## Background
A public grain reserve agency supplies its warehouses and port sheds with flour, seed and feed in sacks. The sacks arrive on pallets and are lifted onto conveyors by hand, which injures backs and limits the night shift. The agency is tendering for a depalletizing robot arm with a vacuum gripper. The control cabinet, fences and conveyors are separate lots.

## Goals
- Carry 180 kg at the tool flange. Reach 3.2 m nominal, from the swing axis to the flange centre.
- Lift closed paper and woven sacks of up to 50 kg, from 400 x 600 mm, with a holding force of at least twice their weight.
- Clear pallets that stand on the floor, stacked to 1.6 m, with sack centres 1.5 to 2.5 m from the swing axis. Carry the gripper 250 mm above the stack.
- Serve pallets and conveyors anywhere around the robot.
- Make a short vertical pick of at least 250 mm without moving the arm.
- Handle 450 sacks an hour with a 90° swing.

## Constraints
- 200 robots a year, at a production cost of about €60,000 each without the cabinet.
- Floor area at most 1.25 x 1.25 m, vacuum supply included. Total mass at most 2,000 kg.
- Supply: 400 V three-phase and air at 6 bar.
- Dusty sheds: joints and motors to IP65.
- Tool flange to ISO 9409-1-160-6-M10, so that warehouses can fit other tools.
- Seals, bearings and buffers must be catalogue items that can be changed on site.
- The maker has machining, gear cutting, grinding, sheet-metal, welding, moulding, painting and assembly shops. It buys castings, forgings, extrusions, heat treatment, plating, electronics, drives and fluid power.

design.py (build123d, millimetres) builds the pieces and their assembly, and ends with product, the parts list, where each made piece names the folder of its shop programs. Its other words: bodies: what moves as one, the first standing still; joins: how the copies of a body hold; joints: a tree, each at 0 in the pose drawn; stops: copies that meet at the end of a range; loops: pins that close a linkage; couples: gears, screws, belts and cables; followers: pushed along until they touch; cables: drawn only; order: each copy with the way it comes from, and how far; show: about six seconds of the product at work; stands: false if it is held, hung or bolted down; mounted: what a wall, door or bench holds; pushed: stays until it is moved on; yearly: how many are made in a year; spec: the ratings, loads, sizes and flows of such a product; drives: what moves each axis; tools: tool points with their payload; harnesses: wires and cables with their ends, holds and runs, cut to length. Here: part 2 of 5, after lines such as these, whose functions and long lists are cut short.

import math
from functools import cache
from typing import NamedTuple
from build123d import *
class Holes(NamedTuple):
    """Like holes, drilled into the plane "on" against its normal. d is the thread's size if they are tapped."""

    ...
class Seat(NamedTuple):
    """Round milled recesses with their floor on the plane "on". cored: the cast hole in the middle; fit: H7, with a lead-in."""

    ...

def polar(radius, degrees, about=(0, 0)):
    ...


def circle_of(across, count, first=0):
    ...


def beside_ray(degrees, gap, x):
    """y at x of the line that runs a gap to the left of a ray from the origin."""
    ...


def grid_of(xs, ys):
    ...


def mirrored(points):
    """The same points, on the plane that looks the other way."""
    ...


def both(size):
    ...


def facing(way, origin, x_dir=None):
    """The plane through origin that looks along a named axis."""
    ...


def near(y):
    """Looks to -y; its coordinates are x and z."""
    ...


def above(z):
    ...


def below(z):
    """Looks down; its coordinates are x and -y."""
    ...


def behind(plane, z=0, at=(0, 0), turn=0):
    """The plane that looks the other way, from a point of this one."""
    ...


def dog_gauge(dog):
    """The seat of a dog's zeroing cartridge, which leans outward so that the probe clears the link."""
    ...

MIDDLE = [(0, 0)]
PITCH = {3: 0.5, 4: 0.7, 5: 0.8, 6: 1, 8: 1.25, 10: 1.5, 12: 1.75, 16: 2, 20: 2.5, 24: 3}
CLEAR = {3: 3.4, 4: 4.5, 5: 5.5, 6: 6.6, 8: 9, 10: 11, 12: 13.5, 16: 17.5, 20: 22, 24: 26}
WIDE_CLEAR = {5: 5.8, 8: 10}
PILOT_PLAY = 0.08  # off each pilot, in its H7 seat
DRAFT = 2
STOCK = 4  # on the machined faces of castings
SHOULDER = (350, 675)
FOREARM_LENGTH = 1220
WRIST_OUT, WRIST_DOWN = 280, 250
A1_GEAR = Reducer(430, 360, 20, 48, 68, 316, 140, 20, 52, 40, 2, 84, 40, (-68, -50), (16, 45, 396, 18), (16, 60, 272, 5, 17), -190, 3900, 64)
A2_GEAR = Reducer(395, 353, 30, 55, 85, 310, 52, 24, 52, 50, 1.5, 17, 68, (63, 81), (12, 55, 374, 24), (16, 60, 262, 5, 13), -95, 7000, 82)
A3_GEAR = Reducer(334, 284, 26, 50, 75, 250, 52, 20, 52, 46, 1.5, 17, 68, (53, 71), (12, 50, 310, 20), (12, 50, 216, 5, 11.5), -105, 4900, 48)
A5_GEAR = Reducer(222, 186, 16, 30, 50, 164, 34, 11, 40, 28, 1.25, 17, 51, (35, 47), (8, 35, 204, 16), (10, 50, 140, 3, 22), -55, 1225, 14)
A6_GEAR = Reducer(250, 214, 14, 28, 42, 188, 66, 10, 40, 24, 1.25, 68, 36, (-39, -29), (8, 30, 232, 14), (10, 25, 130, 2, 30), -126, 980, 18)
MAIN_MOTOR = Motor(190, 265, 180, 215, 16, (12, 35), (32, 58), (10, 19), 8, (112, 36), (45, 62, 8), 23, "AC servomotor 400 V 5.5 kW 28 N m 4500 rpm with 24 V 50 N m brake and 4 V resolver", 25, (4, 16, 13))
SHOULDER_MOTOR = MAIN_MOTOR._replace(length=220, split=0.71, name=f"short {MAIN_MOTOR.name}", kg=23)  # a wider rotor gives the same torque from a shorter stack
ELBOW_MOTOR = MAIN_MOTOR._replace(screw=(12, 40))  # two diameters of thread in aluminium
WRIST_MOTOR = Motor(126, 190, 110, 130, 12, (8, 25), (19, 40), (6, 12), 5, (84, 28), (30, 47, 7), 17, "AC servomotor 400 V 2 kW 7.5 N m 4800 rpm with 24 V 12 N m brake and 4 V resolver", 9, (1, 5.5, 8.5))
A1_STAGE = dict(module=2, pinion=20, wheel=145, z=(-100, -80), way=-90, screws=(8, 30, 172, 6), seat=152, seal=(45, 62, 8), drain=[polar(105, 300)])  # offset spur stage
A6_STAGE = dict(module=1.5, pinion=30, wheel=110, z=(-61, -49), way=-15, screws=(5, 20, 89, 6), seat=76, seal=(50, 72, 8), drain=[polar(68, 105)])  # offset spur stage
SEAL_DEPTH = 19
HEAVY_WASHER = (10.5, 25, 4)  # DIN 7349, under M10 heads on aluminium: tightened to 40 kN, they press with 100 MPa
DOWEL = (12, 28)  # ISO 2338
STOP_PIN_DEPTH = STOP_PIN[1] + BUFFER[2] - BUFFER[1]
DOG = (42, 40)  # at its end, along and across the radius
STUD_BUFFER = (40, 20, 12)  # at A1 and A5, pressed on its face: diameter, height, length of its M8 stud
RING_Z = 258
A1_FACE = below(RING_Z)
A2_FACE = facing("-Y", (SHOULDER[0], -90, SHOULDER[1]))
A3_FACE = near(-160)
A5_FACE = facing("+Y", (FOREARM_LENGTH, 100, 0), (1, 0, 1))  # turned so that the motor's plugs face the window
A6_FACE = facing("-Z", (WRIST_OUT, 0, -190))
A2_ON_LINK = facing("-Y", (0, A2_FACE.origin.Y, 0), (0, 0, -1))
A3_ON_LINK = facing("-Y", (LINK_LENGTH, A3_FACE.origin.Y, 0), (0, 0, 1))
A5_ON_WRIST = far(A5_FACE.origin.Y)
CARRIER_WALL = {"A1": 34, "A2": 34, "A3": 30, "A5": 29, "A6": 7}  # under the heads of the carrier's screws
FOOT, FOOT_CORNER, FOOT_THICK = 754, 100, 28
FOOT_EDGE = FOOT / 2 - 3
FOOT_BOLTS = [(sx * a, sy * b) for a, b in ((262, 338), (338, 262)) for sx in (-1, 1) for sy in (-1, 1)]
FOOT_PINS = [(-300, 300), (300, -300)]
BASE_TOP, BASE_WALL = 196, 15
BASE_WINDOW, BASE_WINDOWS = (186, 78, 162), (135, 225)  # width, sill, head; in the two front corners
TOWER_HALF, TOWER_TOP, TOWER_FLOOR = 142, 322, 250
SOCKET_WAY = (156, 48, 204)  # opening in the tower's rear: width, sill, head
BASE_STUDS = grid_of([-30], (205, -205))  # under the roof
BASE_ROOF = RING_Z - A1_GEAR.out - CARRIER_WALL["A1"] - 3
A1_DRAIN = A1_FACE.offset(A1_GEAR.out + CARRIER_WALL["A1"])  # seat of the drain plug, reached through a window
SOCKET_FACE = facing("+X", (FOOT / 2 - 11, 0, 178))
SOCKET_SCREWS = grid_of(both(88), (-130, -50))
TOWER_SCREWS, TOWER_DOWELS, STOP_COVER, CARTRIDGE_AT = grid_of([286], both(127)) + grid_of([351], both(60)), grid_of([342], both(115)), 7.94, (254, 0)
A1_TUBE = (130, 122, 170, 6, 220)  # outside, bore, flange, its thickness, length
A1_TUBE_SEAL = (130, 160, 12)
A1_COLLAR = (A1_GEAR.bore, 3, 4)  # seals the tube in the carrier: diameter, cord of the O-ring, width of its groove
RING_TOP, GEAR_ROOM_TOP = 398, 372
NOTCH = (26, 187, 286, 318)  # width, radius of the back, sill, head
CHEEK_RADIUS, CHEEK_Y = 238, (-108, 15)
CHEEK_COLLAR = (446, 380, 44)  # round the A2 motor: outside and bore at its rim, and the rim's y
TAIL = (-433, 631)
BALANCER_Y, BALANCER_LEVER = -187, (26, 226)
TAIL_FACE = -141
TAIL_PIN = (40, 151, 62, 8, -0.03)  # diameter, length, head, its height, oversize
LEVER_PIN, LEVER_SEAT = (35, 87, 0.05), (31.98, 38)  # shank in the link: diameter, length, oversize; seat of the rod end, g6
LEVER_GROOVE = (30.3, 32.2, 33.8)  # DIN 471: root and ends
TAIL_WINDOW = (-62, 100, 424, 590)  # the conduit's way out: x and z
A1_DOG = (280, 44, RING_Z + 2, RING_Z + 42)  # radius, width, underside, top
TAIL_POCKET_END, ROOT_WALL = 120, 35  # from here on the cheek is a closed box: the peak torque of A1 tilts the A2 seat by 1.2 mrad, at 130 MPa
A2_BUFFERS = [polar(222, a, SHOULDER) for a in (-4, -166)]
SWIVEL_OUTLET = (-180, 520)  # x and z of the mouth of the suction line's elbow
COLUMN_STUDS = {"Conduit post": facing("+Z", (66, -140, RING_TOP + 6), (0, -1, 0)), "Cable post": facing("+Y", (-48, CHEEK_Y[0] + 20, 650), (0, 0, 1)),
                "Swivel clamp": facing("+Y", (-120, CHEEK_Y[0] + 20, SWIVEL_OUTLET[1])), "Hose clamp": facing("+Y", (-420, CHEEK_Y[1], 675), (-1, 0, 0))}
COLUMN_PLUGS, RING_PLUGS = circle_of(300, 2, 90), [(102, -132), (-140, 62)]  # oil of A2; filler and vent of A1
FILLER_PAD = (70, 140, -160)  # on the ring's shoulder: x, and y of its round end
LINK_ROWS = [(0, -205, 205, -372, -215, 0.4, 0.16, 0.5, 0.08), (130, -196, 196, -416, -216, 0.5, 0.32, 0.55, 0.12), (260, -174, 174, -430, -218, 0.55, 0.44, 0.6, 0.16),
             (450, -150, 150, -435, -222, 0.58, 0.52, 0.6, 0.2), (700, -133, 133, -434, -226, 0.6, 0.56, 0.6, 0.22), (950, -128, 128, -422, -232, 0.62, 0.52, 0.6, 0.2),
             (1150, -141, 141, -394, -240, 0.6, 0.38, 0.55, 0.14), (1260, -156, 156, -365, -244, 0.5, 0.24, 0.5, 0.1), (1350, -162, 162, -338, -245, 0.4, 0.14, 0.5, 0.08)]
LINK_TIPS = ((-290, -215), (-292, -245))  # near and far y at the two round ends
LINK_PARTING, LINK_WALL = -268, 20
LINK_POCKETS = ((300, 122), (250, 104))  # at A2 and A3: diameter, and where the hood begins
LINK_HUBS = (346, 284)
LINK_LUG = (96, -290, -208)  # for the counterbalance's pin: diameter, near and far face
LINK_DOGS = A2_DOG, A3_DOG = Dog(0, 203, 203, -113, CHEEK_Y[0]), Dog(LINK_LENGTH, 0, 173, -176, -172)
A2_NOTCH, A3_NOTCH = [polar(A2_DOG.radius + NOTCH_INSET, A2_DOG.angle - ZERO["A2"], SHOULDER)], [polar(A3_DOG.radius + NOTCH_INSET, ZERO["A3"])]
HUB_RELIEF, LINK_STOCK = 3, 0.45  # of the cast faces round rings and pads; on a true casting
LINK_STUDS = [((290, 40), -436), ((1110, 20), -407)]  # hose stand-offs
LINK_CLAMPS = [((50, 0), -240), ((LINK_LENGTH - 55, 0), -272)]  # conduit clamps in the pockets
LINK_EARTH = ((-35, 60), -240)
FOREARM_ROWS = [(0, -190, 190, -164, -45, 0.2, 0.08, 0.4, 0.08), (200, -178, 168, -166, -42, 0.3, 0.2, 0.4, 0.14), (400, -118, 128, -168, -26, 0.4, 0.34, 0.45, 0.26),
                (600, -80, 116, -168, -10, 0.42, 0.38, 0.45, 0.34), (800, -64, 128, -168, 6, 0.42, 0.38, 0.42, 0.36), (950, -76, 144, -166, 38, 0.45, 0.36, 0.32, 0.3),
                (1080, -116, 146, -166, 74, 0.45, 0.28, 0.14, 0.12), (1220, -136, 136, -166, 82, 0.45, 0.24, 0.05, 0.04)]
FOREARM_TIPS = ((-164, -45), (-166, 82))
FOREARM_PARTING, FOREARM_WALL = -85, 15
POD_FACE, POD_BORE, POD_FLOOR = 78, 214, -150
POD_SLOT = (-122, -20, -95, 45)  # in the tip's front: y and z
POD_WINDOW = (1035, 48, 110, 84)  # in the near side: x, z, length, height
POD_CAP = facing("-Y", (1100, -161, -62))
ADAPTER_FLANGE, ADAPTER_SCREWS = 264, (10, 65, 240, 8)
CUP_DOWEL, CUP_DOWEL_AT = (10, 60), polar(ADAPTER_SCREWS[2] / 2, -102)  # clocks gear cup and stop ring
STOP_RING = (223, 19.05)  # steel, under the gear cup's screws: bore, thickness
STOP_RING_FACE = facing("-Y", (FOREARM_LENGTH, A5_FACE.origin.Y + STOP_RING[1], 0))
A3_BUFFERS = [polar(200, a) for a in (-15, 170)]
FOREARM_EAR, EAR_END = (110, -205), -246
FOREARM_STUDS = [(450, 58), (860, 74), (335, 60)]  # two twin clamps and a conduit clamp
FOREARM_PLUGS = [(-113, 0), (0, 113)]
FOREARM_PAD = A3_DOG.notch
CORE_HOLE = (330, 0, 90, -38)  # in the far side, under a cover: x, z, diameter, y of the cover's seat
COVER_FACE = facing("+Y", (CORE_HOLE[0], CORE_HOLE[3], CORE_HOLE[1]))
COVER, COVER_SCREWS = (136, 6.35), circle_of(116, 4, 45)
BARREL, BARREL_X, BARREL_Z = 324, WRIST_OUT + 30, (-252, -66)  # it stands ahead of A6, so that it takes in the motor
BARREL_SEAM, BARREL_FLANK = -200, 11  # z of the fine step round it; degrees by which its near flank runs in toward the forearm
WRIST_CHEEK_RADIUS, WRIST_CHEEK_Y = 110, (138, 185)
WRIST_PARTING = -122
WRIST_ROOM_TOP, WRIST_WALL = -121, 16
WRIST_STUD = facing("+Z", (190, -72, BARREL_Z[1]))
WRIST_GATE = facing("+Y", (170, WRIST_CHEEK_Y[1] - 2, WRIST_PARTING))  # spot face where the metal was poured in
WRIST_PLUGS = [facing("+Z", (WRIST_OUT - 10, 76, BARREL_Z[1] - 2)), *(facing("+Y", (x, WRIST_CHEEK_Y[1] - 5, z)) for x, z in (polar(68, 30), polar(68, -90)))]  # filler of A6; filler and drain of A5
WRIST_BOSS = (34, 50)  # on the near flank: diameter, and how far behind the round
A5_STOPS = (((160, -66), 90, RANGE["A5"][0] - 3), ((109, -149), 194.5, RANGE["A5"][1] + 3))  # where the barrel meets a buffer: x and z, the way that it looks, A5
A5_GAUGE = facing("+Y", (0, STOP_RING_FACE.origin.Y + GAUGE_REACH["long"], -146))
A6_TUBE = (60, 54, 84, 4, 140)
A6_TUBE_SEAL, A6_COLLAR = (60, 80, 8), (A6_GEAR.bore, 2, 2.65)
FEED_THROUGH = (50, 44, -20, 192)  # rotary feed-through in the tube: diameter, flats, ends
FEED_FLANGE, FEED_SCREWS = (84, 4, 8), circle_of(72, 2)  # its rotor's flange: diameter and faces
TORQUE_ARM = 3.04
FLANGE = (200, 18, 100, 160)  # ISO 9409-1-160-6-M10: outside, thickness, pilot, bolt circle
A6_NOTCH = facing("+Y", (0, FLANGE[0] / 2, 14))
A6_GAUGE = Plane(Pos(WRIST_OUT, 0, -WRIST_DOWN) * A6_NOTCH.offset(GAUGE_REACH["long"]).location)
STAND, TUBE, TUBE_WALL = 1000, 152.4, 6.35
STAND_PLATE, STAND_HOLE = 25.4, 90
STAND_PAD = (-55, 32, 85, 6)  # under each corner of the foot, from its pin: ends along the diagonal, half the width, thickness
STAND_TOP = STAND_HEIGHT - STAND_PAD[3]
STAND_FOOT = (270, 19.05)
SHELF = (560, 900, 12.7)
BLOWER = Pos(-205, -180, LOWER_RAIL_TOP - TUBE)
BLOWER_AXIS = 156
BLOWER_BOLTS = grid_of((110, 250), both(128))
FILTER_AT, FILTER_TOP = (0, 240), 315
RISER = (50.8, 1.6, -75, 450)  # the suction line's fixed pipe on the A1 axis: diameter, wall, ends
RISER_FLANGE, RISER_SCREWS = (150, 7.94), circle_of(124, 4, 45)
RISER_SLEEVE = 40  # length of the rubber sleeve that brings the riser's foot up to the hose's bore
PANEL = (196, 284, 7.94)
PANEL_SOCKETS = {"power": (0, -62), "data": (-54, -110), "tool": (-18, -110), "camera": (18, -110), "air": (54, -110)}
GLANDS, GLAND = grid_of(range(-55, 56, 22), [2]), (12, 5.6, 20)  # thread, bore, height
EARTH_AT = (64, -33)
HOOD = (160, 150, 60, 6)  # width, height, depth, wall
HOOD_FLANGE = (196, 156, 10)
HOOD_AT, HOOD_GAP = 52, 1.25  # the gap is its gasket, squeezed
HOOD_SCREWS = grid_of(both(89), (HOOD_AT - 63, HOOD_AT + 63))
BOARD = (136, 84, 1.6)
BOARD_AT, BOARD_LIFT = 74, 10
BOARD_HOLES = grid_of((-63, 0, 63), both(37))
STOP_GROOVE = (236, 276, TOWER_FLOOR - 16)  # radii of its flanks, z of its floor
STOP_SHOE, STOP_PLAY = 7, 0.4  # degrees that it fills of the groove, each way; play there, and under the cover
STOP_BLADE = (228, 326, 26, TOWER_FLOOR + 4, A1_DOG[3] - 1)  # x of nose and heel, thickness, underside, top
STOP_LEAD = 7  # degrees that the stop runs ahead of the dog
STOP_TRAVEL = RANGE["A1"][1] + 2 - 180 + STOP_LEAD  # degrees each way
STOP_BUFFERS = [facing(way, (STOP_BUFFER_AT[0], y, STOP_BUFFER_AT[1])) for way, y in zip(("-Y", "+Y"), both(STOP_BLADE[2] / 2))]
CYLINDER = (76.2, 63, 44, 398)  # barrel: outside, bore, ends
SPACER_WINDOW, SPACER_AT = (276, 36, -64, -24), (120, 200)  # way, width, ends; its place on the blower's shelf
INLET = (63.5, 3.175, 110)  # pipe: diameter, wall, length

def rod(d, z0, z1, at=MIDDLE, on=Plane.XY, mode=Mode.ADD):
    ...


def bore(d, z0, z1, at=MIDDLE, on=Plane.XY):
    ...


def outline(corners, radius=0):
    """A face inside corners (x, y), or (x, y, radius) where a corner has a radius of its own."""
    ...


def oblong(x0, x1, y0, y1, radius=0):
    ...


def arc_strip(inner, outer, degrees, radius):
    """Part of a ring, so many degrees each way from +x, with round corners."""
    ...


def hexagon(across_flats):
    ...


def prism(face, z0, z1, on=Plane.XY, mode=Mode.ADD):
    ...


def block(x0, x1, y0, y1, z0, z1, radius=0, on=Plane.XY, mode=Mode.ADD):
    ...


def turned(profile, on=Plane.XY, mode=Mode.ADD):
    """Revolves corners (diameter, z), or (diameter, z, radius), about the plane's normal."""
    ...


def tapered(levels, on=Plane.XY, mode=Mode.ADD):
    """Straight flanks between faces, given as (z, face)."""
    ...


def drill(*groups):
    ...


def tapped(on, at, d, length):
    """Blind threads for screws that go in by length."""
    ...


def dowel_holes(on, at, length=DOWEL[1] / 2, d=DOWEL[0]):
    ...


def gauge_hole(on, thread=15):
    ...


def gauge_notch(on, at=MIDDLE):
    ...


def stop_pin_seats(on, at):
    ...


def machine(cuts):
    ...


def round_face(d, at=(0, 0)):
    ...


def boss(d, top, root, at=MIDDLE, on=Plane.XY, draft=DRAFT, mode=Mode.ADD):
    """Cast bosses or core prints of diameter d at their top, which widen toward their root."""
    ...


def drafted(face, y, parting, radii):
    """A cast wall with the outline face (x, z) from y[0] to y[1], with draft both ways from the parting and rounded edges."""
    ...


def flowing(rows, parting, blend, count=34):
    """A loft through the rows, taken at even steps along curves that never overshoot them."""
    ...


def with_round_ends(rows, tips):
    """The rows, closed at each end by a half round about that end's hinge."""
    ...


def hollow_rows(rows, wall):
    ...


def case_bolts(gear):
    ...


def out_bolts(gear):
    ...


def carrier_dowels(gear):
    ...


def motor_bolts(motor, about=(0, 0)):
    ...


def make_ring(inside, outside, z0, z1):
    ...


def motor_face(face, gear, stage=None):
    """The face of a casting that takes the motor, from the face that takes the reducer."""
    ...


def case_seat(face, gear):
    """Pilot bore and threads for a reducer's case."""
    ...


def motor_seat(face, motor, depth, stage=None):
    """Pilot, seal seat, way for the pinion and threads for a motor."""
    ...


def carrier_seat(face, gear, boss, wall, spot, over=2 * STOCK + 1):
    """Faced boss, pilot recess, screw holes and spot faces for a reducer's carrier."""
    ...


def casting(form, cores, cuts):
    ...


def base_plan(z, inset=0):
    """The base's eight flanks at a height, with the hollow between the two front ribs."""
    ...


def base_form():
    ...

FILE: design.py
@cache
def base_cores():
    roof, (width, sill, head) = BASE_ROOF, BASE_WINDOW
    with BuildPart() as core:
        tapered([(-40, base_plan(FOOT_THICK + 6, 1.3 * BASE_WALL)), (-STOCK, base_plan(FOOT_THICK, 1.3 * BASE_WALL)), (FOOT_THICK, base_plan(FOOT_THICK + 2, 1.3 * BASE_WALL)), (roof, base_plan(roof, 1.3 * BASE_WALL))])
        boss(A1_TUBE[1], BASE_TOP + 40, roof - 5)
        for x, y in (polar(1, angle) for angle in BASE_WINDOWS):
            block(*both(width / 2), sill, head, 215, 372, 24, Plane((0, 0, 0), (-y, x, 0), (x, y, 0)))
        block(*both(SOCKET_WAY[0] / 2), *SOCKET_WAY[1:], 238, FOOT / 2 + 30, 20, facing("+X", (0, 0, 0)))
    return [core.part]


def base_cuts():
    return [*carrier_seat(A1_FACE, A1_GEAR, 370, CARRIER_WALL["A1"], 27), Seat(above(RING_Z - A1_GEAR.out - A1_TUBE[3]), A1_TUBE[2], A1_TUBE[3], cored=A1_TUBE[1], fit=True),
            Seat(above(FOOT_THICK - 2), 48, 3, FOOT_BOLTS), Holes(below(0), FOOT_BOLTS, CLEAR[24] - 1, FOOT_THICK), Holes(below(0), mirrored(FOOT_PINS), 20, FOOT_THICK + 3, reamed=True),
            Seat(above(TOWER_TOP), 320, STOCK + 1, [(325, 0)]), tapped(below(BASE_ROOF), BASE_STUDS, 8, 12),
            tapped(above(TOWER_TOP), TOWER_SCREWS, 8, 14), dowel_holes(above(TOWER_TOP), TOWER_DOWELS, 20), tapped(SOCKET_FACE, SOCKET_SCREWS, 6, 12),
            Seat(A1_DRAIN, 27, 2 * STOCK + 1, A1_STAGE["drain"]), Holes(A1_DRAIN, A1_STAGE["drain"], 16, CARRIER_WALL["A1"] + 1, 16, pitch=1.5)]


def stop_groove():
    return arc_strip(*STOP_GROOVE[:2], STOP_SHOE + STOP_TRAVEL + 3, 9)


def make_base():
    with BuildPart() as base:
        add(casting(base_form(), base_cores(), base_cuts()))
        block(*both(FOOT), *both(FOOT), -2 * STOCK, 0, mode=Mode.SUBTRACT)  # mounting face
        block(*both(FOOT), FOOT_EDGE, FOOT, 0, FOOT_THICK + 1, mode=Mode.SUBTRACT)  # reference edge
        block(*both(TOWER_HALF + 20), -SOCKET_FACE.origin.Z + FOOT_THICK + 4, 170, 0, 20, on=SOCKET_FACE, mode=Mode.SUBTRACT)
        prism(stop_groove(), STOP_GROOVE[2], TOWER_TOP, mode=Mode.SUBTRACT)
    return base.part


def stop_dog():
    radius, _, *z = A1_DOG
    return oblong(190, radius, *z, 16)


def cheek_outline():
    x, z = SHOULDER
    rim = [(*polar(CHEEK_RADIUS / math.cos(math.radians(30)), a, SHOULDER), CHEEK_RADIUS - 1) for a in (-30, 30, 90)]
    return outline([(-170, 350, 20), (90, 350, 60), (150, 326, 60), (208, 326, 20), (236, 362, 60), (x - 40, z - 298, 200), *rim, (130, z + 148, 200), (20, z + 50, 200), (TAIL[0] - 72, TAIL[1] + 72, 66), (TAIL[0] - 72, TAIL[1] - 40, 70)])


@cache
def column_form():
    motor = motor_face(A1_FACE, A1_GEAR, A1_STAGE).origin
    with BuildPart() as form:
        turned([(0, RING_Z - STOCK), (A1_GEAR.across, RING_Z - STOCK), (A1_GEAR.across, RING_TOP - 8, 40), (0, RING_TOP + 4)])
        drafted(cheek_outline(), CHEEK_Y, 0, (12, 12))
        outside, inside, rim = CHEEK_COLLAR
        turned([(inside - 24, CHEEK_Y[1] - 2), (outside + 3, CHEEK_Y[1] - 2), (outside, rim, 8), (inside, rim, 8)], facing("+Y", (SHOULDER[0], 0, SHOULDER[1])))
        drafted(oblong(*both(106), 376, motor.Z + STOCK + 9, 20), (-20, motor.Y + 100), 0, (8, 8))  # pad of the A1 motor
        boss(90, STOCK, -60, [TAIL], near(TAIL_FACE), 8)
        drafted(stop_dog(), both(A1_DOG[1] / 2), 0, (14, 14))
        x0, x1, end = FILLER_PAD
        tapered([(z, outline([(x0 - grow, end - grow, 28), (x1 + grow, end - grow, 36), (x1 + grow + 3, -95, 2), (x0 - grow - 3, -95, 2)])) for z, grow in ((372, 4), (RING_TOP - 3, 0))])
        tapered([(-24, oblong(-60, 24, -22, 22, 8)), (0, oblong(-60, 14, -14, 14, 8))], COLUMN_STUDS["Conduit post"])
        for at in A2_BUFFERS:
            drafted(round_face(62, at), (CHEEK_Y[0] - STOCK, 8), 0, (3, 5))
    return form.part


@cache
def column_cores():
    width, back, sill, head = NOTCH
    x, z = SHOULDER
    with BuildPart() as ring:
        turned([(0, RING_Z - 50), (500, RING_Z - 40), (500, head + 6), (A1_GEAR.across, head + 6), (A1_GEAR.across, RING_Z - STOCK), (A1_GEAR.pilot - 2 * STOCK, RING_Z - STOCK),
                (A1_GEAR.pilot - 2 * STOCK, GEAR_ROOM_TOP, 12), (140, GEAR_ROOM_TOP), (140, RING_TOP + 40), (0, RING_TOP + 44)])
        for a, b in case_bolts(A1_GEAR):
            block(*both(width / 2), sill, head, back, 230, 5, Plane((0, 0, 0), (-b, a, 0), (a, b, 0)))
        rod(58, 328, GEAR_ROOM_TOP, [(0, motor_face(A1_FACE, A1_GEAR, A1_STAGE).origin.Y)])  # room for the pinion
        prism(outline([(-84, 104), (84, 104), (84, 160), (18, 194), (-18, 194), (-84, 160)], 14), GEAR_ROOM_TOP - 14, 414)  # under the motor's pad
        block(A1_GEAR.across / 2 - 3, 260, *both(A1_DOG[1] / 2 + 1), A1_DOG[2] - 1, A1_DOG[3] + 1, mode=Mode.SUBTRACT)
    with BuildPart() as tail:
        pocket = outline([(-205, RING_TOP + 7), (TAIL_POCKET_END, RING_TOP + 7), (TAIL_POCKET_END, z + 20), polar(222, 138, SHOULDER), (20, z + 28), (TAIL[0] + 48, TAIL[1] + 54), (TAIL[0] + 48, TAIL[1] - 26), (TAIL[0] - 6, TAIL[1] - 60)], 11)
        extrude(near(CHEEK_Y[0] + 20) * pocket, 150, (0, 1, 0), taper=1.2)
        extrude(near(-60) * oblong(*TAIL_WINDOW, 40), 90, (0, -1, 0), taper=DRAFT)
        prism(oblong(*TAIL_WINDOW, 40), 0, 60, near(0))
        root = [(TAIL_POCKET_END - 40, RING_TOP + 12), (270, RING_TOP + 2), *(polar(226, a, SHOULDER) for a in (274, 248, 226, 206)), (TAIL_POCKET_END - 40, z - 100)]
        drafted(outline(root, 14), (CHEEK_Y[0] + ROOT_WALL, CHEEK_Y[1] - ROOT_WALL), sum(CHEEK_Y) / 2, (10, 10))
        boss(56, -STOP_PIN_DEPTH - 9, 0, A2_BUFFERS[1:], near(CHEEK_Y[0]), 5, Mode.SUBTRACT)  # socket of the rear stop pin
        add(ring.part, mode=Mode.SUBTRACT)
    with BuildPart() as shoulder:
        turned([(0, -68), (A2_GEAR.across, -68, 10), (A2_GEAR.across, -43, 10), (A2_GEAR.pilot - 2 * STOCK, -43), (A2_GEAR.pilot - 3 * STOCK, 20), (A2_GEAR.pilot - 4 * STOCK, 70), (0, 70)], A2_FACE)
        boss(40, -58, -70, motor_bolts(SHOULDER_MOTOR), A2_FACE, 20, Mode.SUBTRACT)
    with BuildPart() as eye:
        for end in (-TAIL_FACE + 30, -45):
            boss(TAIL_PIN[0] - 7 - abs(end) / 30, end, 0, [TAIL], near(0), 0.95)
    return [ring.part, tail.part, shoulder.part, eye.part]


def column_cuts():
    swing, shoulder = motor_face(A1_FACE, A1_GEAR, A1_STAGE), motor_face(A2_FACE, A2_GEAR)
    return [Seat(A1_FACE, A1_GEAR.across + 6, STOCK + 1, cored=A1_GEAR.pilot - 3 * STOCK), case_seat(A1_FACE, A1_GEAR)[0], Holes(A1_FACE, case_bolts(A1_GEAR), 16, 38, 33),
            Seat(below(GEAR_ROOM_TOP + 2), 200, 3, cored=136), Seat(below(GEAR_ROOM_TOP + 14), A1_TUBE_SEAL[1], 12, cored=136, fit=True),
            *motor_seat(swing, MAIN_MOTOR, 36, A1_STAGE),
            Seat(A2_FACE, A2_GEAR.across + 3, 23, cored=A2_GEAR.pilot - 4 * STOCK), *case_seat(A2_FACE, A2_GEAR), Seat(shoulder, 334, 11), *motor_seat(shoulder, SHOULDER_MOTOR, 30),
            Holes(shoulder, COLUMN_PLUGS, 16, 37, 32, pitch=1.5), Holes(above(RING_TOP - 3), RING_PLUGS, 16, 29, 26, pitch=1.5),
            Seat(near(TAIL_FACE), 100, STOCK + 1, [TAIL]), Seat(near(TAIL_FACE + 60), TAIL_PIN[0], 60, [TAIL], 24, fit=True),
            *stop_pin_seats(near(CHEEK_Y[0] - 1), A2_BUFFERS), gauge_notch(near(A2_DOG.notch), A2_NOTCH), gauge_notch(above(A1_DOG[3]), [CARTRIDGE_AT]),
            *(Holes(on, MIDDLE, 8, 20, 14) for on in COLUMN_STUDS.values())]


def make_column():
    with BuildPart() as column:
        add(casting(column_form(), column_cores(), column_cuts()))
        block(-97, 110, *both(112), 0, 20, on=motor_face(A1_FACE, A1_GEAR, A1_STAGE), mode=Mode.SUBTRACT)
    return column.part


LINK_ENDS = list(zip((A2_ON_LINK, A3_ON_LINK), (A2_GEAR, A3_GEAR), (CARRIER_WALL["A2"], CARRIER_WALL["A3"])))


@cache
def link_arm_form():
    across, y_near, y_far = LINK_LUG
    with BuildPart() as form:
        add(flowing(with_round_ends(LINK_ROWS, LINK_TIPS), LINK_PARTING, 14, 44))
        for (face, gear, _), hub, dog in zip(LINK_ENDS, LINK_HUBS, LINK_DOGS):
            top, relief, ring = gear.out - LINK_STOCK, gear.out + HUB_RELIEF, gear.out_screws[2] - 2.2 * gear.out_screws[0]
            boss(hub, relief, face.origin.Y - LINK_PARTING - 6, on=face, draft=5)
            boss(gear.carrier + 4, top, relief + 1, on=face, draft=10)
            boss(ring, relief, top - 1, on=face, draft=10, mode=Mode.SUBTRACT)
            boss(40, gear.out + 10, top, on=face, draft=10, mode=Mode.SUBTRACT)  # room for the pinion's screw
            place, tip, root = Pos(dog.hinge, 0) * Rot(0, 0, dog.angle), dog.radius + DOG[0], face.origin.Y - relief - 2
            drafted(place * outline([(tip - 90, -58), (tip + 8, -29), (tip + 8, 29), (tip - 90, 58)], 8), (LINK_PARTING - 21, root), LINK_PARTING, (4, 2))
            extrude(near(dog.end) * (place * oblong(dog.radius, tip, *both(DOG[1] / 2), 5)), dog.end - root + 1, (0, -1, 0), taper=-DRAFT)
        drafted(round_face(across, BALANCER_LEVER), (y_near, y_far), LINK_PARTING, (10, 10))
        for at, y in LINK_STUDS:
            boss(26, 0, -22, [at], near(y), 20)
    return form.part


def link_pocket(face, gear, wall, size, height):
    """The pocket over a carrier's screws, which is also the print of the link's core."""
    across, hood = size
    with BuildSketch() as mouth:
        Circle(across / 2 + 7)
        with Locations((0, hood + 7)):
            Rectangle(across, across, align=(Align.CENTER, Align.MIN), mode=Mode.SUBTRACT)
        fillet(mouth.vertices(), 30)
    extrude(face.offset(gear.out + wall - HUB_RELIEF) * mouth.sketch.face(), height, face.z_dir, taper=1.2)
    boss(1.5 * gear.out_screws[0] + 8, gear.out + wall + LINK_STOCK, gear.out + wall - HUB_RELIEF - 1, out_bolts(gear), face, 8, Mode.SUBTRACT)  # pads for the screw heads


@cache
def link_arm_cores():
    with BuildPart() as core:
        rows = hollow_rows(LINK_ROWS[1:-1], LINK_WALL)
        add(flowing([(95, -140, 140, -382, *rows[0][4:]), (180, -168, 168, -402, *rows[0][4:]), *rows[1:-1], (1275, -84, 84, -342, -268, *rows[-1][5:])], LINK_PARTING - 20, 20, 20))
        for (face, gear, wall), (across, _) in zip(LINK_ENDS, LINK_POCKETS):
            bore(across + 10, 0, gear.out + wall - HUB_RELIEF, on=face)  # the pockets' floors run on under their hoods
        link_pocket(A2_ON_LINK, A2_GEAR, CARRIER_WALL["A2"], LINK_POCKETS[0], 250)
        link_pocket(A3_ON_LINK, A3_GEAR, CARRIER_WALL["A3"], LINK_POCKETS[1], 150)
        for at, y in (*LINK_CLAMPS, LINK_EARTH):
            boss(26, 0, -40, [at], near(y), 10, Mode.SUBTRACT)
    return [core.part]


def lever_bore():
    _, y_near, y_far = LINK_LUG
    return Holes(near(y_near), [BALANCER_LEVER], LEVER_PIN[0], y_far - y_near + 1)


def link_arm_cuts():
    cuts = [*(tapped(near(y), [at], 8, 12) for at, y in LINK_STUDS + LINK_CLAMPS), tapped(near(LINK_EARTH[1]), LINK_EARTH[:1], 5, 7)]
    for (face, gear, wall), dog in zip(LINK_ENDS, LINK_DOGS):
        thread, seat = gear.out_screws[0], face.offset(gear.out + wall)
        cuts += [Seat(behind(face, gear.out), gear.carrier + 10, LINK_STOCK + 1), Seat(seat, 1.5 * thread + 10, LINK_STOCK + 1, out_bolts(gear)), Holes(seat, out_bolts(gear), CLEAR[thread], wall + 1),
                 dowel_holes(behind(face, gear.out), mirrored(carrier_dowels(gear))), Holes(dog_gauge(dog).offset(36), MIDDLE, 22, 34.8)]
    return cuts


def link_gauge_holes():
    return [gauge_hole(dog_gauge(dog)) for dog in LINK_DOGS]


def make_link_arm():
    return casting(link_arm_form(), link_arm_cores(), [lever_bore(), *link_arm_cuts(), *link_gauge_holes()])


@cache
def forearm_form():
    x, z = FOREARM_EAR
    with BuildPart() as form:
        add(flowing(with_round_ends(FOREARM_ROWS, FOREARM_TIPS), FOREARM_PARTING, 26, 44))
        for (at, _, radius, *_), way in zip((FOREARM_ROWS[0], FOREARM_ROWS[-1]), (-1, 1)):
            flank = outline([(radius + 18, 0), (radius + 14, 200), (radius + 50, 200), (radius + 50, -200), (radius + 14, -200)])
            hinge = Pos(at - 20 * way, FOREARM_PARTING) * Rot(0, 40 - 90 * way, 0)
            revolve(hinge * flank, Axis(hinge.position, (0, 1, 0)), 100, mode=Mode.SUBTRACT)  # draft of the round ends
        drafted(outline([(x - 110, z + 70, 5), (x - 30, z - 44, 30), (x + 45, z - 44, 30), (x + 85, z + 70, 5)]), (-118, FOREARM_PARTING + 19), FOREARM_PARTING, (2, 2))
        drafted(round_face(68, A3_BUFFERS[1]), (FOREARM_PAD - 3, FOREARM_PARTING + 14), FOREARM_PARTING, (2, 8))
        boss(56, 3, -25, A3_BUFFERS[:1], near(FOREARM_PAD), 10)
        boss(28, 3, -20, FOREARM_STUDS + A3_NOTCH, near(FOREARM_PAD), 15)
        boss(56, 6, -14, [(FOREARM_LENGTH, 20)], near(FOREARM_PAD), 25)
    return form.part


@cache
def forearm_cores():
    x, z, length, height = POD_WINDOW
    with BuildPart() as core:
        rows = hollow_rows(FOREARM_ROWS[1:-1], FOREARM_WALL)
        add(flowing([(96, -170, 165, *rows[0][3:]), *rows[:-1], (1070, -92, 128, -150, 40, *rows[-1][5:]), (1190, -92, 112, -146, 42, *rows[-1][5:])], FOREARM_PARTING, 26, 20))
        bore(A3_GEAR.across + 8, -130, 0, on=A3_FACE)
        bore(68, -STOP_PIN_DEPTH - 10, 0, A3_BUFFERS[:1], near(FOREARM_PAD))  # socket of the stop pin
        turned([(0, POD_FLOOR), (POD_BORE - 3 * STOCK, POD_FLOOR, 30), (POD_BORE + 4, -105), (POD_BORE + 4, 30), (POD_BORE - 2 * STOCK, 38), (POD_BORE - 4 * STOCK, POD_FACE + 60), (0, POD_FACE + 60)], facing("+Y", (FOREARM_LENGTH, 0, 0)))
        extrude(near(-130) * oblong(x - length / 2, x + length / 2, z - height / 2, z + height / 2, 40), 75, (0, -1, 0), taper=DRAFT)
        block(*POD_SLOT, 60, 175, 24, facing("+X", (FOREARM_LENGTH, 0, 0)))
        boss(CORE_HOLE[2], -50, 50, [CORE_HOLE[:2]], near(CORE_HOLE[3]))
    with BuildPart() as elbow:
        turned([(0, -76), (A3_GEAR.across - 12, -76, 10), (A3_GEAR.across - 12, -42, 10), (A3_GEAR.pilot - 2 * STOCK, -42), (A3_GEAR.pilot - 3 * STOCK, 6), (A3_GEAR.pilot - 4 * STOCK, 56), (0, 56)], A3_FACE)
        boss(36, -62, -80, motor_bolts(MAIN_MOTOR), A3_FACE, 15, Mode.SUBTRACT)
    return [core.part, elbow.part]


def forearm_cuts():
    elbow, pod, (thread, length, *circle) = motor_face(A3_FACE, A3_GEAR), facing("+Y", (FOREARM_LENGTH, POD_FACE, 0)), ADAPTER_SCREWS
    return [Seat(A3_FACE, A3_GEAR.across + 4, 16, cored=A3_GEAR.pilot - 4 * STOCK), *case_seat(A3_FACE, A3_GEAR), Seat(elbow, 272, 14), *motor_seat(elbow, ELBOW_MOTOR, 32),
            Seat(pod, ADAPTER_FLANGE + 16, 6, cored=POD_BORE - 4 * STOCK), Seat(pod.offset(-48), POD_BORE, 48, cored=POD_BORE - 4 * STOCK, fit=True), tapped(pod, circle_of(*circle), thread, round(length + POD_FACE - STOP_RING_FACE.origin.Y)),
            dowel_holes(pod, mirrored([CUP_DOWEL_AT]), 19, CUP_DOWEL[0]), *stop_pin_seats(near(FOREARM_PAD), A3_BUFFERS),
            Seat(near(FOREARM_PAD), 34, STOCK, FOREARM_STUDS + A3_NOTCH), tapped(near(FOREARM_PAD), FOREARM_STUDS, 8, 12), gauge_notch(near(FOREARM_PAD), A3_NOTCH),
            Holes(elbow, FOREARM_PLUGS, 16, 36, 32, pitch=1.5), Seat(POD_CAP, 50, 8), Holes(POD_CAP, MIDDLE, 20, 44, 40, pitch=1.5), Seat(COVER_FACE, 140, 14, cored=80), Holes(COVER_FACE, COVER_SCREWS, 5, 22, 18)]


def make_forearm():
    with BuildPart() as forearm:
        add(casting(forearm_form(), forearm_cores(), forearm_cuts()))
        block(0, 220, -200, 0, EAR_END - 10, EAR_END, mode=Mode.SUBTRACT)
    return forearm.part


def wrist_cheek():
    """The cheek on the A5 carrier, with draft up and down from the parting."""
    r, (inner, outer), parting = WRIST_CHEEK_RADIUS, WRIST_CHEEK_Y, WRIST_PARTING
    side = outline([(-r, r, r - 4), (-r - 5, parting), (-r - 2, parting - 22, 14), (110, -204, 60), (WRIST_OUT - 14, -204, 30), (WRIST_OUT - 10, parting), (WRIST_OUT - 12, -98, 20), (50, r, r - 4)])
    slab = outline([(inner + 4.5, r + 2), (outer - 4.5, r + 2), (outer, parting), (outer - 2, -206), (inner + 2, -206), (inner, parting)])
    with BuildPart() as cheek:
        prism(side, -outer - 1, 1 - inner, near(0))
        prism(slab, -200, 300, facing("+X", (0, 0, 0)), Mode.INTERSECT)
    return cheek.part


def barrel_plan(inset, rear, radius=45):
    """A round front, and two straight flanks that run back to x = rear."""
    r, middle = BARREL / 2 - inset, (BARREL_X, 0)
    x, y = start = polar(r, -90 - BARREL_FLANK, middle)
    with BuildSketch() as plan:
        with BuildLine():
            ThreePointArc(start, polar(r, 0, middle), (BARREL_X, r))
            Polyline((BARREL_X, r), (rear, r), (rear, y + (x - rear) * math.tan(math.radians(BARREL_FLANK))), start)
        make_face()
        for side, size in ((-1, radius), (1, 14)):
            fillet(plan.vertices().sort_by_distance((rear, side * r, 0))[0], size)
    return plan.sketch.face()


@cache
def wrist_housing_form():
    (bottom, top), motor, (across, back) = BARREL_Z, motor_face(A6_FACE, A6_GEAR, A6_STAGE), WRIST_BOSS
    levels = ((bottom - STOCK, 5, 125), (BARREL_SEAM - 2, 3.8, 124), (BARREL_SEAM, 1.8, 122), (WRIST_PARTING, 0, 102), (top, 1.3, 128))  # z, inset, rear
    flank = Plane(Pos(BARREL_X, 0, WRIST_PARTING) * Rot(0, 0, -BARREL_FLANK) * facing("-Y", (-back, -BARREL / 2, 0)).location)
    with BuildPart() as form:
        tapered([(z, barrel_plan(inset, rear)) for z, inset, rear in levels])
        fillet(form.faces().sort_by(Axis.Z)[-1].edges(), 8)
        add(wrist_cheek())
        turned([(0, -4), (across + 14, -4), (across, 2), (0, 3)], flank)
        boss(148, STOCK, -6, on=motor)  # pad of the A6 motor
    return form.part


@cache
def wrist_housing_cores():
    room, z, axis = A6_GEAR.pilot - 2 * STOCK, A6_FACE.origin.Z - STOCK, facing("+Z", (WRIST_OUT, 0, 0))
    shelf, roof, motor = A6_FACE.origin.Z + A6_GEAR.rear + 2, BARREL_Z[1] - WRIST_WALL - 2, motor_face(A6_FACE, A6_GEAR, A6_STAGE)
    with BuildPart() as core:
        tapered([(shelf + STOCK, barrel_plan(WRIST_WALL + 8, 130, 28)), (roof, barrel_plan(WRIST_WALL + 10, 140, 28))])
        boss(120, WRIST_ROOM_TOP, roof + 1, on=axis, draft=5, mode=Mode.SUBTRACT)  # for the cable tube's seal
        boss(164, -32, 0, on=motor, draft=5, mode=Mode.SUBTRACT)  # for the motor's screws
        turned([(0, z - 5), (room, z - 5), (room, shelf + 2 * STOCK), (67, shelf + 2 * STOCK), (62, -30), (0, -30)], axis)
        tapered([(BARREL_Z[0] - 48, barrel_plan(WRIST_WALL + 4, 140, 30)), (z, barrel_plan(WRIST_WALL + 7, 143, 30))])  # skirt round the reducer
    return [core.part]

def wrist_housing_cuts():
    motor, roof = motor_face(A6_FACE, A6_GEAR, A6_STAGE), facing("-Z", (WRIST_OUT, 0, WRIST_ROOM_TOP + 2))
    return [Seat(A6_FACE, A6_GEAR.across + 4, STOCK + 1, cored=A6_GEAR.pilot - 3 * STOCK), *case_seat(A6_FACE, A6_GEAR), Seat(roof, 110, 3, cored=58), Seat(roof.offset(-8), A6_TUBE_SEAL[1], 8, cored=58, fit=True),
            Seat(motor, 156, STOCK + 1), *motor_seat(motor, WRIST_MOTOR, 34, A6_STAGE), tapped(WRIST_STUD, MIDDLE, 8, 12),
            *(cut for on in WRIST_PLUGS for cut in (Seat(on, 26, 5), Holes(on, MIDDLE, 16, 31, 27, pitch=1.5))),
            *(cut for on in (A5_GAUGE, A6_GAUGE) for cut in (Seat(on, 26, 13), gauge_hole(on, 17))), dowel_holes(behind(A5_ON_WRIST, A5_GEAR.out), mirrored(carrier_dowels(A5_GEAR)[:1])),
            *carrier_seat(A5_ON_WRIST, A5_GEAR, 192, CARRIER_WALL["A5"], HEAVY_WASHER[1] + 1, 1), Seat(behind(A5_ON_WRIST, A5_GEAR.out + 5), 26, 5), Seat(WRIST_GATE, 36, 8)]


def make_wrist_housing():
    with BuildPart() as housing:
        add(casting(wrist_housing_form(), wrist_housing_cores(), wrist_housing_cuts()))
        bore(2 * BARREL, 0, 2 * STOCK, [(BARREL_X, 0)], below(BARREL_Z[0]))  # the skirt's rim
    return housing.part


# Flat pieces are a blank, a thickness, and what is drilled or bored


def plate(blank, thickness, cuts=()):
    with BuildPart() as piece:
        prism(blank, 0, thickness)
        machine(cuts)
    return piece.part


def pierced(face, *cuts):
    """The face less round holes (d, places) and other faces."""
    with BuildSketch() as sketch:
        add(face)
        for cut in cuts:
            add([round_face(cut[0], at) for at in cut[1]] if isinstance(cut, tuple) else cut, mode=Mode.SUBTRACT)
    return sketch.sketch.face()


def through(thickness, at, d):
    """Threads right through a plate."""
    return Holes(above(thickness), at, d, thickness + 4 * PITCH[d], thickness + 2 * PITCH[d])


# Pedestal


LEG_LENGTH, STAND_RAIL_LENGTH = STAND_TOP - STAND_PLATE - STAND_FOOT[1], STAND - 2 * TUBE


def make_square_tube(length, holes):
    with BuildPart() as tube:
        with BuildSketch():
            RectangleRounded(TUBE, TUBE, 2 * TUBE_WALL)
            RectangleRounded(TUBE - 2 * TUBE_WALL, TUBE - 2 * TUBE_WALL, TUBE_WALL, mode=Mode.SUBTRACT)
        extrude(amount=length / 2, both=True)
        drill(*holes)
    return tube.part


def pedestal_leg():
    return LEG_LENGTH, [Holes(facing("+X", (TUBE / 2, 0, 60 - LEG_LENGTH / 2)), MIDDLE, 6, 2 * TUBE_WALL)]  # vent for welding


def make_pedestal_leg():
    return make_square_tube(*pedestal_leg())


def pedestal_rail():
    return STAND_RAIL_LENGTH, [Holes(facing("+X", (TUBE / 2, 0, 0)), MIDDLE, 6, 2 * TUBE_WALL)]  # vent for welding


def make_pedestal_rail():
    return make_square_tube(*pedestal_rail())


def pedestal_top():
    blank = pierced(oblong(*both(STAND / 2), *both(STAND / 2), 2 * TUBE_WALL), (STAND_HOLE, MIDDLE))
    return blank, STAND_PLATE, [through(STAND_PLATE, FOOT_BOLTS, 24), tapped(above(STAND_PLATE), RISER_SCREWS, 8, 12), Holes(above(STAND_PLATE), FOOT_PINS, 20, STAND_PLATE + 2, reamed=True)]


def make_pedestal_top():
    return plate(*pedestal_top())


def pedestal_pad():
    """The four pads are faced together, after welding, for the robot's foot."""
    *ends, half, thickness = STAND_PAD
    pin = math.hypot(*FOOT_PINS[0])
    blank = Rot(0, 0, 45) * Pos(pin, 0) * oblong(*ends, *both(half), 10)
    return pierced(blank, (CLEAR[24] + 4, [at for at in FOOT_BOLTS if min(at) > 0]), (26, [polar(pin, 45)])), thickness


def make_pedestal_pad():
    return plate(*pedestal_pad())


def make_riser_pipe():
    d, wall, z0, z1 = RISER
    return make_ring(d - 2 * wall, d, z0, z1)


def make_riser_sleeve():
    """Its bore is drawn as it is moulded: it is stretched over the pipe, and squeezed by the hose's clip."""
    return make_ring(RISER[0] - 1.5, INLET[0], RISER[2], RISER[2] + RISER_SLEEVE)


def riser_flange():
    return pierced(round_face(RISER_FLANGE[0]), (RISER[0] + 0.4, MIDDLE), (WIDE_CLEAR[8], RISER_SCREWS)), RISER_FLANGE[1]


def make_riser_flange():
    return plate(*riser_flange())


def make_swivel_socket():
    """Clamps on the riser's end, which is z = 0."""
    pipe = RISER[0] + 0.1
    return make_turned([(pipe + 5, -25), (60, -25), (60, 5), (55, 5), (55, 12), (60, 12), (60, 20), (48, 20), (48, 2), (pipe, 2), (pipe, -20)])


def make_swivel_elbow():
    """Turns on the socket's collar, in a sealed bearing."""
    x, z = SWIVEL_OUTLET[0], SWIVEL_OUTLET[1] - RISER[3]
    with BuildPart() as elbow:
        turned([(0, 5.1), (70, 5.1), (70, z + 36, 14), (0, z + 36)])
        rod(INLET[0], x, 0, [(0, z)], facing("+X", (0, 0, 0)))
        turned([(0, 5), (55.1, 5), (55.1, 11.9), (60.1, 11.9), (60.1, 20.1), (58, 20.1), (58, z + 30, 10), (0, z + 30)], mode=Mode.SUBTRACT)
        bore(56, x, 0, [(0, z)], facing("+X", (0, 0, 0)))
    return elbow.part


def pedestal_foot():
    half = STAND_FOOT[0] / 2
    return pierced(oblong(*both(half), *both(half), 10), (CLEAR[20], grid_of(both(half - 32), both(half - 32)))), STAND_FOOT[1]


def make_pedestal_foot():
    return plate(*pedestal_foot())


def blower_shelf():
    x, y, _ = BLOWER.position
    blank = pierced(oblong(*both(SHELF[0] / 2), *both(SHELF[1] / 2), 10), (FLANGE[2] + 2, [SPACER_AT]))  # for the spacer plate's spigot
    spacer = [(SPACER_AT[0] + a, SPACER_AT[1] + b) for a, b in FLANGE_BOLTS]
    return blank, SHELF[2], [through(SHELF[2], [(x + a, y + b) for a, b in BLOWER_BOLTS] + spacer, 10)]


def make_blower_shelf():
    return plate(*blower_shelf())


def make_blower():
    """Side-channel blower with its motor, silencers and inlet filter. It passes between the pedestal's rails."""
    axis, floor, silencers = facing("+X", (0, 0, BLOWER_AXIS)), facing("+X", (0, 0, 0)), grid_of(both(62), [42])
    with BuildPart() as blower:
        turned([(0, -50), (160, -50), (180, -72), (296, -72, 40), (296, 60, 40), (200, 60), (160, 90), (160, 305), (184, 305), (184, 370, 20), (0, 370)], axis)
        for k in range(12):
            block(-154, 154, -3, 3, -78, 20, on=axis.rotated((15 * k, 0, 0)))  # ribs of the casing
            block(-91, 91, -2, 2, 100, 305, on=axis.rotated((15 * k, 0, 0)))  # ribs of the motor
        block(80, 190, -55, 55, BLOWER_AXIS + 60, BLOWER_AXIS + 155, 14)  # terminal box
        block(80, 280, -146, 146, 0, 6, 10)
        rod(78, -40, 290, silencers, floor)
        rod(68, -FILTER_AT[1], -62, [(FILTER_AT[0], 42)], near(0))
        turned([(0, 4), (124, 4, 10), (124, FILTER_TOP - 60, 25), (INLET[0], FILTER_TOP - 50), (INLET[0], FILTER_TOP), (0, FILTER_TOP)], facing("+Z", (*FILTER_AT, 0)))
        turned([(170, -45), (266, -45), (266, 35), (170, 35)], axis, Mode.SUBTRACT)  # side channel
        bore(58, -30, 290, silencers[:1], floor)
        bore(58, -FILTER_AT[1], -62, [(FILTER_AT[0], 42)], near(0))
        bore(58, 10, FILTER_TOP, [FILTER_AT])
        bore(CLEAR[10], 0, 6, BLOWER_BOLTS)
    return blower.part


# At the base's rear


def socket_panel():
    (width, height, thickness), (x, y) = PANEL, PANEL_SOCKETS["power"]
    blank = pierced(oblong(*both(width / 2), *both(height / 2), 8), oblong(x - 56, x + 56, y - 17, y + 17, 4))
    fine = lambda at, d: Holes(above(thickness), at, d, thickness + 6, thickness + 3, pitch=1.5)
    sockets = lambda *names: [PANEL_SOCKETS[name] for name in names]
    return blank, thickness, [Holes(above(thickness), SOCKET_SCREWS, CLEAR[6], thickness + 1), through(thickness, HOOD_SCREWS, 6), through(thickness, [(a, b + BOARD_AT) for a, b in BOARD_HOLES], 3),
                              through(thickness, power_socket_screws((x, y)), 4), through(thickness, [EARTH_AT], 5), fine(sockets("data", "tool"), 20), fine(sockets("camera", "air"), 16), fine(GLANDS, GLAND[0])]


def make_socket_panel():
    return plate(*socket_panel())


def power_socket_screws(at=(0, 0)):
    return [(at[0] + x, at[1] + y) for x, y in grid_of(both(65), both(16))]


def make_power_socket():
    """Heavy-duty bulkhead housing, size 24 B."""
    with BuildPart() as socket:
        block(*both(70), *both(21.5), 0, 4, 3)
        block(*both(60), *both(21.5), 4, 28, 4)
        block(*both(55), *both(16), -12, 0, 4)
        block(*both(56), *both(17), 16, 28, 2, mode=Mode.SUBTRACT)
        bore(CLEAR[4], 0, 4, power_socket_screws())
    return socket.part


def make_round_socket(thread, barrel):
    with BuildPart() as socket:
        rod(thread, -10, 0)
        prism(hexagon(thread + 6), 0, 6)
        rod(barrel, 6, 24)
        bore(barrel - 4, 12, 24)
    return socket.part


def make_cable_gland():
    """Seals on the cable's jacket, and earths its screen all round."""
    thread, inside, height = GLAND
    with BuildPart() as gland:
        turned([(0, -6), (thread, -6), (thread, height, 2), (0, height)])
        for z0, z1 in ((0, 3), (7, height - 4)):
            prism(hexagon(14), z0, z1)
        bore(inside, -6, height)
    return gland.part


def hood_plan(width, height, radius):
    return oblong(*both(width / 2), HOOD_AT - height / 2, HOOD_AT + height / 2, radius)


@cache
def resolver_hood_form():
    with BuildPart() as form:
        extrude(hood_plan(*HOOD[:2], 14), HOOD[2], (0, 0, 1), taper=DRAFT)
        fillet(form.faces().sort_by(Axis.Z)[-1].edges(), 8)
        extrude(above(-2) * hood_plan(HOOD_FLANGE[0] + 4, HOOD_FLANGE[1] + 4, 10), HOOD_FLANGE[2] + 2, (0, 0, 1), taper=DRAFT)
    return form.part


@cache
def resolver_hood_cores():
    width, height, depth, wall = HOOD
    with BuildPart() as core:
        for length, way in ((depth + 2 - wall, 1), (30, -1)):
            extrude(above(-2) * hood_plan(width - 2 * wall, height - 2 * wall, 9), length, (0, 0, way), taper=DRAFT)
        fillet(core.faces().sort_by(Axis.Z)[-1].edges(), 3)
    return [core.part]


def resolver_hood_cuts():
    seat = above(HOOD_FLANGE[2] - 2)
    return [Seat(seat, 12, 3, HOOD_SCREWS), Holes(seat, HOOD_SCREWS, CLEAR[6], HOOD_FLANGE[2] + 2)]


def make_resolver_hood():
    with BuildPart() as hood:
        add(casting(resolver_hood_form(), resolver_hood_cores(), resolver_hood_cuts()))
        prism(hood_plan(*HOOD_FLANGE[:2], 8), 0, HOOD[2] + 1, mode=Mode.INTERSECT)
    return hood.part


def hood_gasket():
    """Four lengths of foam strip 8 x 2, inside the screws; drawn squeezed."""
    width, height = HOOD[0] - 2 * HOOD[3] + 1, HOOD[1] - 2 * HOOD[3] + 1
    return pierced(hood_plan(width + 16, height + 16, 0), hood_plan(width, height, 0)), HOOD_GAP


def make_hood_gasket():
    return plate(*hood_gasket())


def make_resolver_board():
    return plate(pierced(oblong(*both(BOARD[0] / 2), *both(BOARD[1] / 2)), (3.2, BOARD_HOLES)), BOARD[2])


def make_standoff():
    with BuildPart() as standoff:
        prism(hexagon(5.5), 0, BOARD_LIFT)
        rod(3, -6, 0)
        bore(3, 3, BOARD_LIFT)
    return standoff.part


def stop_cover():
    """Keeps the trailing stop in its groove, and carries the zeroing cartridge of A1."""
    return pierced(oblong(236, SOCKET_FACE.origin.X, *both(TOWER_HALF), 18), (CLEAR[8], TOWER_SCREWS)), STOP_COVER, [
        through(STOP_COVER, [CARTRIDGE_AT], 8), Holes(above(STOP_COVER), TOWER_DOWELS, DOWEL[0] + 0.1, STOP_COVER + 2, reamed=True)]


def make_stop_cover():
    return plate(*stop_cover())


def trailing_stop_layers():
    """Shoe, blade and runner, each a plan with its two heights. The blade's nose is a wedge that lies flat on the dog; it passes under the zeroing cartridge, and the runner under the cover."""
    (nose, heel, thick, under, top), (inner, outer, floor) = STOP_BLADE, STOP_GROOVE
    tip = beside_ray(STOP_LEAD, -A1_DOG[1] / 2, nose)
    half = [(nose, tip), (nose + (thick / 2 - tip) / math.tan(math.radians(STOP_LEAD)), thick / 2), (heel, thick / 2)]
    return [(arc_strip(inner + STOP_PLAY / 2, outer - STOP_PLAY / 2, STOP_SHOE, 4), floor, under), (outline(mirrored(half) + half[::-1], 3), under, top),
            (oblong(CARTRIDGE_AT[0] + 12, heel - 3, *both(thick / 2 - 4), 4), top, TOWER_TOP - STOP_PLAY)]


def trailing_stop_holes():
    return [Holes(STOP_BUFFERS[0], MIDDLE, 8, STOP_BLADE[2] + 5, STOP_BLADE[2] + 2.5)]


def make_trailing_stop():
    with BuildPart() as stop:
        for layer in trailing_stop_layers():
            prism(*layer)
        drill(*trailing_stop_holes())
    return stop.part


# Turned pieces of the arm


def make_turned(profile, cuts=()):
    with BuildPart() as piece:
        turned(profile)
        machine(cuts)
    return piece.part


def collar_groove(tube, collar):
    """Root diameter and ends."""
    across, cord, width = collar
    return across - 1.6 * cord, tube[3] + 4, tube[3] + 4 + width


def collar_ring(collar):
    return math.floor(2 * collar[0] - 3.2 * collar[1]) / 2, collar[1]


def cable_tube_profile(tube, collar):
    (outside, inside, flange, thick, length), pilot, top = tube, collar[0] - PILOT_PLAY, collar_groove(tube, collar)[2] + 4
    return [(inside + 2, 0), (flange - 1.5, 0), (flange - 0.5, 0.5), (flange - 0.5, thick), (pilot, thick), (pilot, top - 1), (pilot - 1, top), (outside, top),
            (outside, length - 2), (outside - 1.5, length), (inside + 2, length), (inside, length - 1), (inside, 1)]


def make_cable_tube(tube, collar):
    with BuildPart() as piece:
        turned(cable_tube_profile(tube, collar))
        groove(*collar_groove(tube, collar))
    return piece.part


def make_a1_cable_tube():
    return make_cable_tube(A1_TUBE, A1_COLLAR)


def make_a6_cable_tube():
    return make_cable_tube(A6_TUBE, A6_COLLAR)


def gear_cup_profile():
    """Carries the A5 reducer and its motor as one cartridge; in the reducer's coordinates."""
    gear, flange, spigot, (hub, seal, _) = A5_GEAR, POD_FACE - A5_FACE.origin.Y, POD_BORE - PILOT_PLAY, WRIST_MOTOR.seal
    z = gear.motor_z
    return [(WRIST_MOTOR.pilot + 1, z), (spigot - 2, z), (spigot, z + 1), (spigot, flange), (ADAPTER_FLANGE, flange), (ADAPTER_FLANGE, -2), (ADAPTER_FLANGE - 4, 0), (gear.pilot + 2, 0), (gear.pilot, -1),
            (gear.pilot, -gear.rear - 2), (hub + 3, -gear.rear - 2), (hub + 3, z + SEAL_DEPTH), (seal, z + SEAL_DEPTH), (seal, z + 5), (WRIST_MOTOR.pilot, z + 5), (WRIST_MOTOR.pilot, z + 0.5)]


def gear_cup_cuts():
    thread, _, *circle = ADAPTER_SCREWS
    flange, dowel = A5_FACE.origin.Y - POD_FACE, A5_FACE.to_local_coords(STOP_RING_FACE.from_local_coords((*CUP_DOWEL_AT, 0)))
    return [Holes(above(0), circle_of(*circle), CLEAR[thread], flange + 1), Holes(above(0), [(dowel.X, dowel.Y)], CUP_DOWEL[0] + 0.1, flange + 2, reamed=True), case_seat(Plane.XY, A5_GEAR)[1],
            Holes(below(A5_GEAR.motor_z), motor_bolts(WRIST_MOTOR), WRIST_MOTOR.screw[0], 18, 15)]  # blind, as oil stands behind them


def make_gear_cup():
    return make_turned(gear_cup_profile(), gear_cup_cuts())


STOP_EARS = [Rot(0, 0, -angle) * Pos(*at) * Rot(0, 0, way) * Pos(STUD_BUFFER[1], 0) for at, way, angle in A5_STOPS]
A5_BUFFERS = [Plane(ear * facing("-X", (0, 0, STOP_RING[1] / 2)).location) for ear in STOP_EARS]


def stop_ring():
    """Carries the two buffers and the gauge notch of A5, and spreads the load of the gear cup's screws."""
    (inside, thickness), (thread, _, *circle) = STOP_RING, ADAPTER_SCREWS
    with BuildSketch() as blank:
        Circle(ADAPTER_FLANGE / 2)
        add([STOP_EARS[0] * outline([(0, -16, 4), (28, -16, 8), (44, 58), (0, 58)]), STOP_EARS[1] * outline([(0, -62), (52, -62), (34, 16, 8), (0, 16, 4)])])
    return pierced(blank.sketch.face(), (inside, MIDDLE)), thickness, [
        Holes(above(thickness), circle_of(*circle), CLEAR[thread], thickness + 1), Holes(above(thickness), [CUP_DOWEL_AT], CUP_DOWEL[0] + 0.1, thickness + 2, reamed=True),
        gauge_notch(below(0), [(0, -A5_GAUGE.origin.Z)]), *(tapped(on, MIDDLE, 8, STUD_BUFFER[2]) for on in A5_BUFFERS)]


def make_stop_ring():
    return plate(*stop_ring())


def tool_flange_profile():
    across, thick, pilot, _ = FLANGE
    tube, step = A6_TUBE[2:4]
    return [(pilot + 2, 0), (across - 2, 0), (across, 1), (across, thick + 5), (A6_GEAR.carrier + 1, thick + 5), (A6_GEAR.carrier, thick + 4.5), (A6_GEAR.carrier, thick),
            (tube, thick), (tube, thick - step), (A6_TUBE[0], thick - step), (A6_TUBE[0], 8), (pilot, 8), (pilot, 1)]


FLANGE_BOLTS, FLANGE_DOWEL = circle_of(FLANGE[3], 6), [polar(FLANGE[3] / 2, 90)]


def tool_flange_cuts():
    seat = below(FLANGE[1] - CARRIER_WALL["A6"])
    return [Seat(seat, 17, FLANGE[1] - CARRIER_WALL["A6"], out_bolts(A6_GEAR)), Holes(seat, out_bolts(A6_GEAR), CLEAR[10], 8), Holes(below(0), FLANGE_BOLTS, 10, FLANGE[1] + 6, FLANGE[1] + 3),
            Holes(below(0), mirrored(FLANGE_DOWEL), 10, FLANGE[1] + 2, reamed=True), Holes(below(FEED_FLANGE[2]), FEED_SCREWS, 4, 9, 7.5),
            Holes(below(0), A6_STAGE["drain"], 16, FLANGE[1] + 6, FLANGE[1] + 3, pitch=1.5), gauge_notch(A6_NOTCH)]


def make_tool_flange():
    return make_turned(tool_flange_profile(), tool_flange_cuts())


def forearm_cover():
    return pierced(round_face(COVER[0]), (CLEAR[5], COVER_SCREWS)), COVER[1], [through(COVER[1], MIDDLE, 8)]


def make_forearm_cover():
    return plate(*forearm_cover())


FEED_PORTS = dict(zip(("supply", "camera", "air"), circle_of(27, 3, 60)))
TORQUE_ARM_LENGTH = math.dist((WRIST_OUT, 0), tuple(WRIST_STUD.origin)[:2])


def make_feed_through_stator():
    across, flats, _, top = FEED_THROUGH
    with BuildPart() as stator:
        rod(across, 31, top)
        for side in both(1):
            block(*both(across), *sorted((side * flats / 2, side * across)), top - 14, top, mode=Mode.SUBTRACT)
        rod(12, top, top + 12, FEED_PORTS.values())
        bore(20.06, 31, 151)
        bore(30.06, 139.9, 150.1)
    return stator.part


def make_feed_through_rotor():
    """Its flange is screwed into the recess of the robot's flange, which turns it."""
    bottom, (flange, z0, z1) = FEED_THROUGH[2], FEED_FLANGE
    return make_turned([(0, bottom), (40, bottom), (40, z0), (flange, z0), (flange, z1), (40, z1), (40, 30.9), (20, 30.9), (20, 140), (30, 140), (30, 150), (0, 150)],
                       [Holes(below(z0), FEED_SCREWS, CLEAR[4], z1 - z0)])


def torque_arm():
    """A fork that keeps the feed-through's stator from turning."""
    jaw, end = FEED_THROUGH[1] / 2 + 0.3, -TORQUE_ARM_LENGTH
    half = [(end - 12, 12, 8), (-38, jaw + 10, 10), (14, jaw + 10, 3), (14, jaw, 3), (-28, jaw, 4)]
    return pierced(outline(half + [(x, -y, r) for x, y, r in half[::-1]]), (CLEAR[8], [(end, 0)])), TORQUE_ARM


def make_torque_arm():
    return plate(*torque_arm())


# Counterbalance


def pin_profile(d, length, head, height, oversize, stock=0):
    d += oversize
    return [(0, -length), (d - 2, -length), (d + stock, 3 + 1.5 * stock - length), (d + stock, 0), (head, 0), (head, height - 1), (head - 2, height), (0, height)]


def tail_pin_holes():
    return [tapped(below(-TAIL_PIN[1]), MIDDLE, 16, 21)]


def make_tail_pin():
    return make_turned(pin_profile(*TAIL_PIN), tail_pin_holes())


def lever_pin_profile(stock=0):
    """z = 0 is the shoulder that the rod end's ball lies against."""
    (shank, length, oversize), (seat, end) = LEVER_PIN, LEVER_SEAT
    d = shank + oversize
    return [(0, -length), (d - 2, -length), (d + stock, 3 + 1.5 * stock - length), (d + stock, 0), (seat + stock, 0), (seat + stock, end - 1 - stock / 2), (seat - 2, end), (0, end)]


def make_lever_pin():
    with BuildPart() as pin:
        turned(lever_pin_profile())
        groove(*LEVER_GROOVE)
    return pin.part


def balancer_barrel_profile(stock=0):
    """Both ends are faced for their O-rings; the cones lead the piston's seal in."""
    outside, inside, z0, z1 = CYLINDER
    cone = 4 + 1.6 * stock
    return [(inside - stock, z0 + cone), (inside + 2.5, z0), (outside - 1, z0), (outside, z0 + 0.5), (outside, z1 - 0.5), (outside - 1, z1), (inside + 2.5, z1), (inside - stock, z1 - cone)]
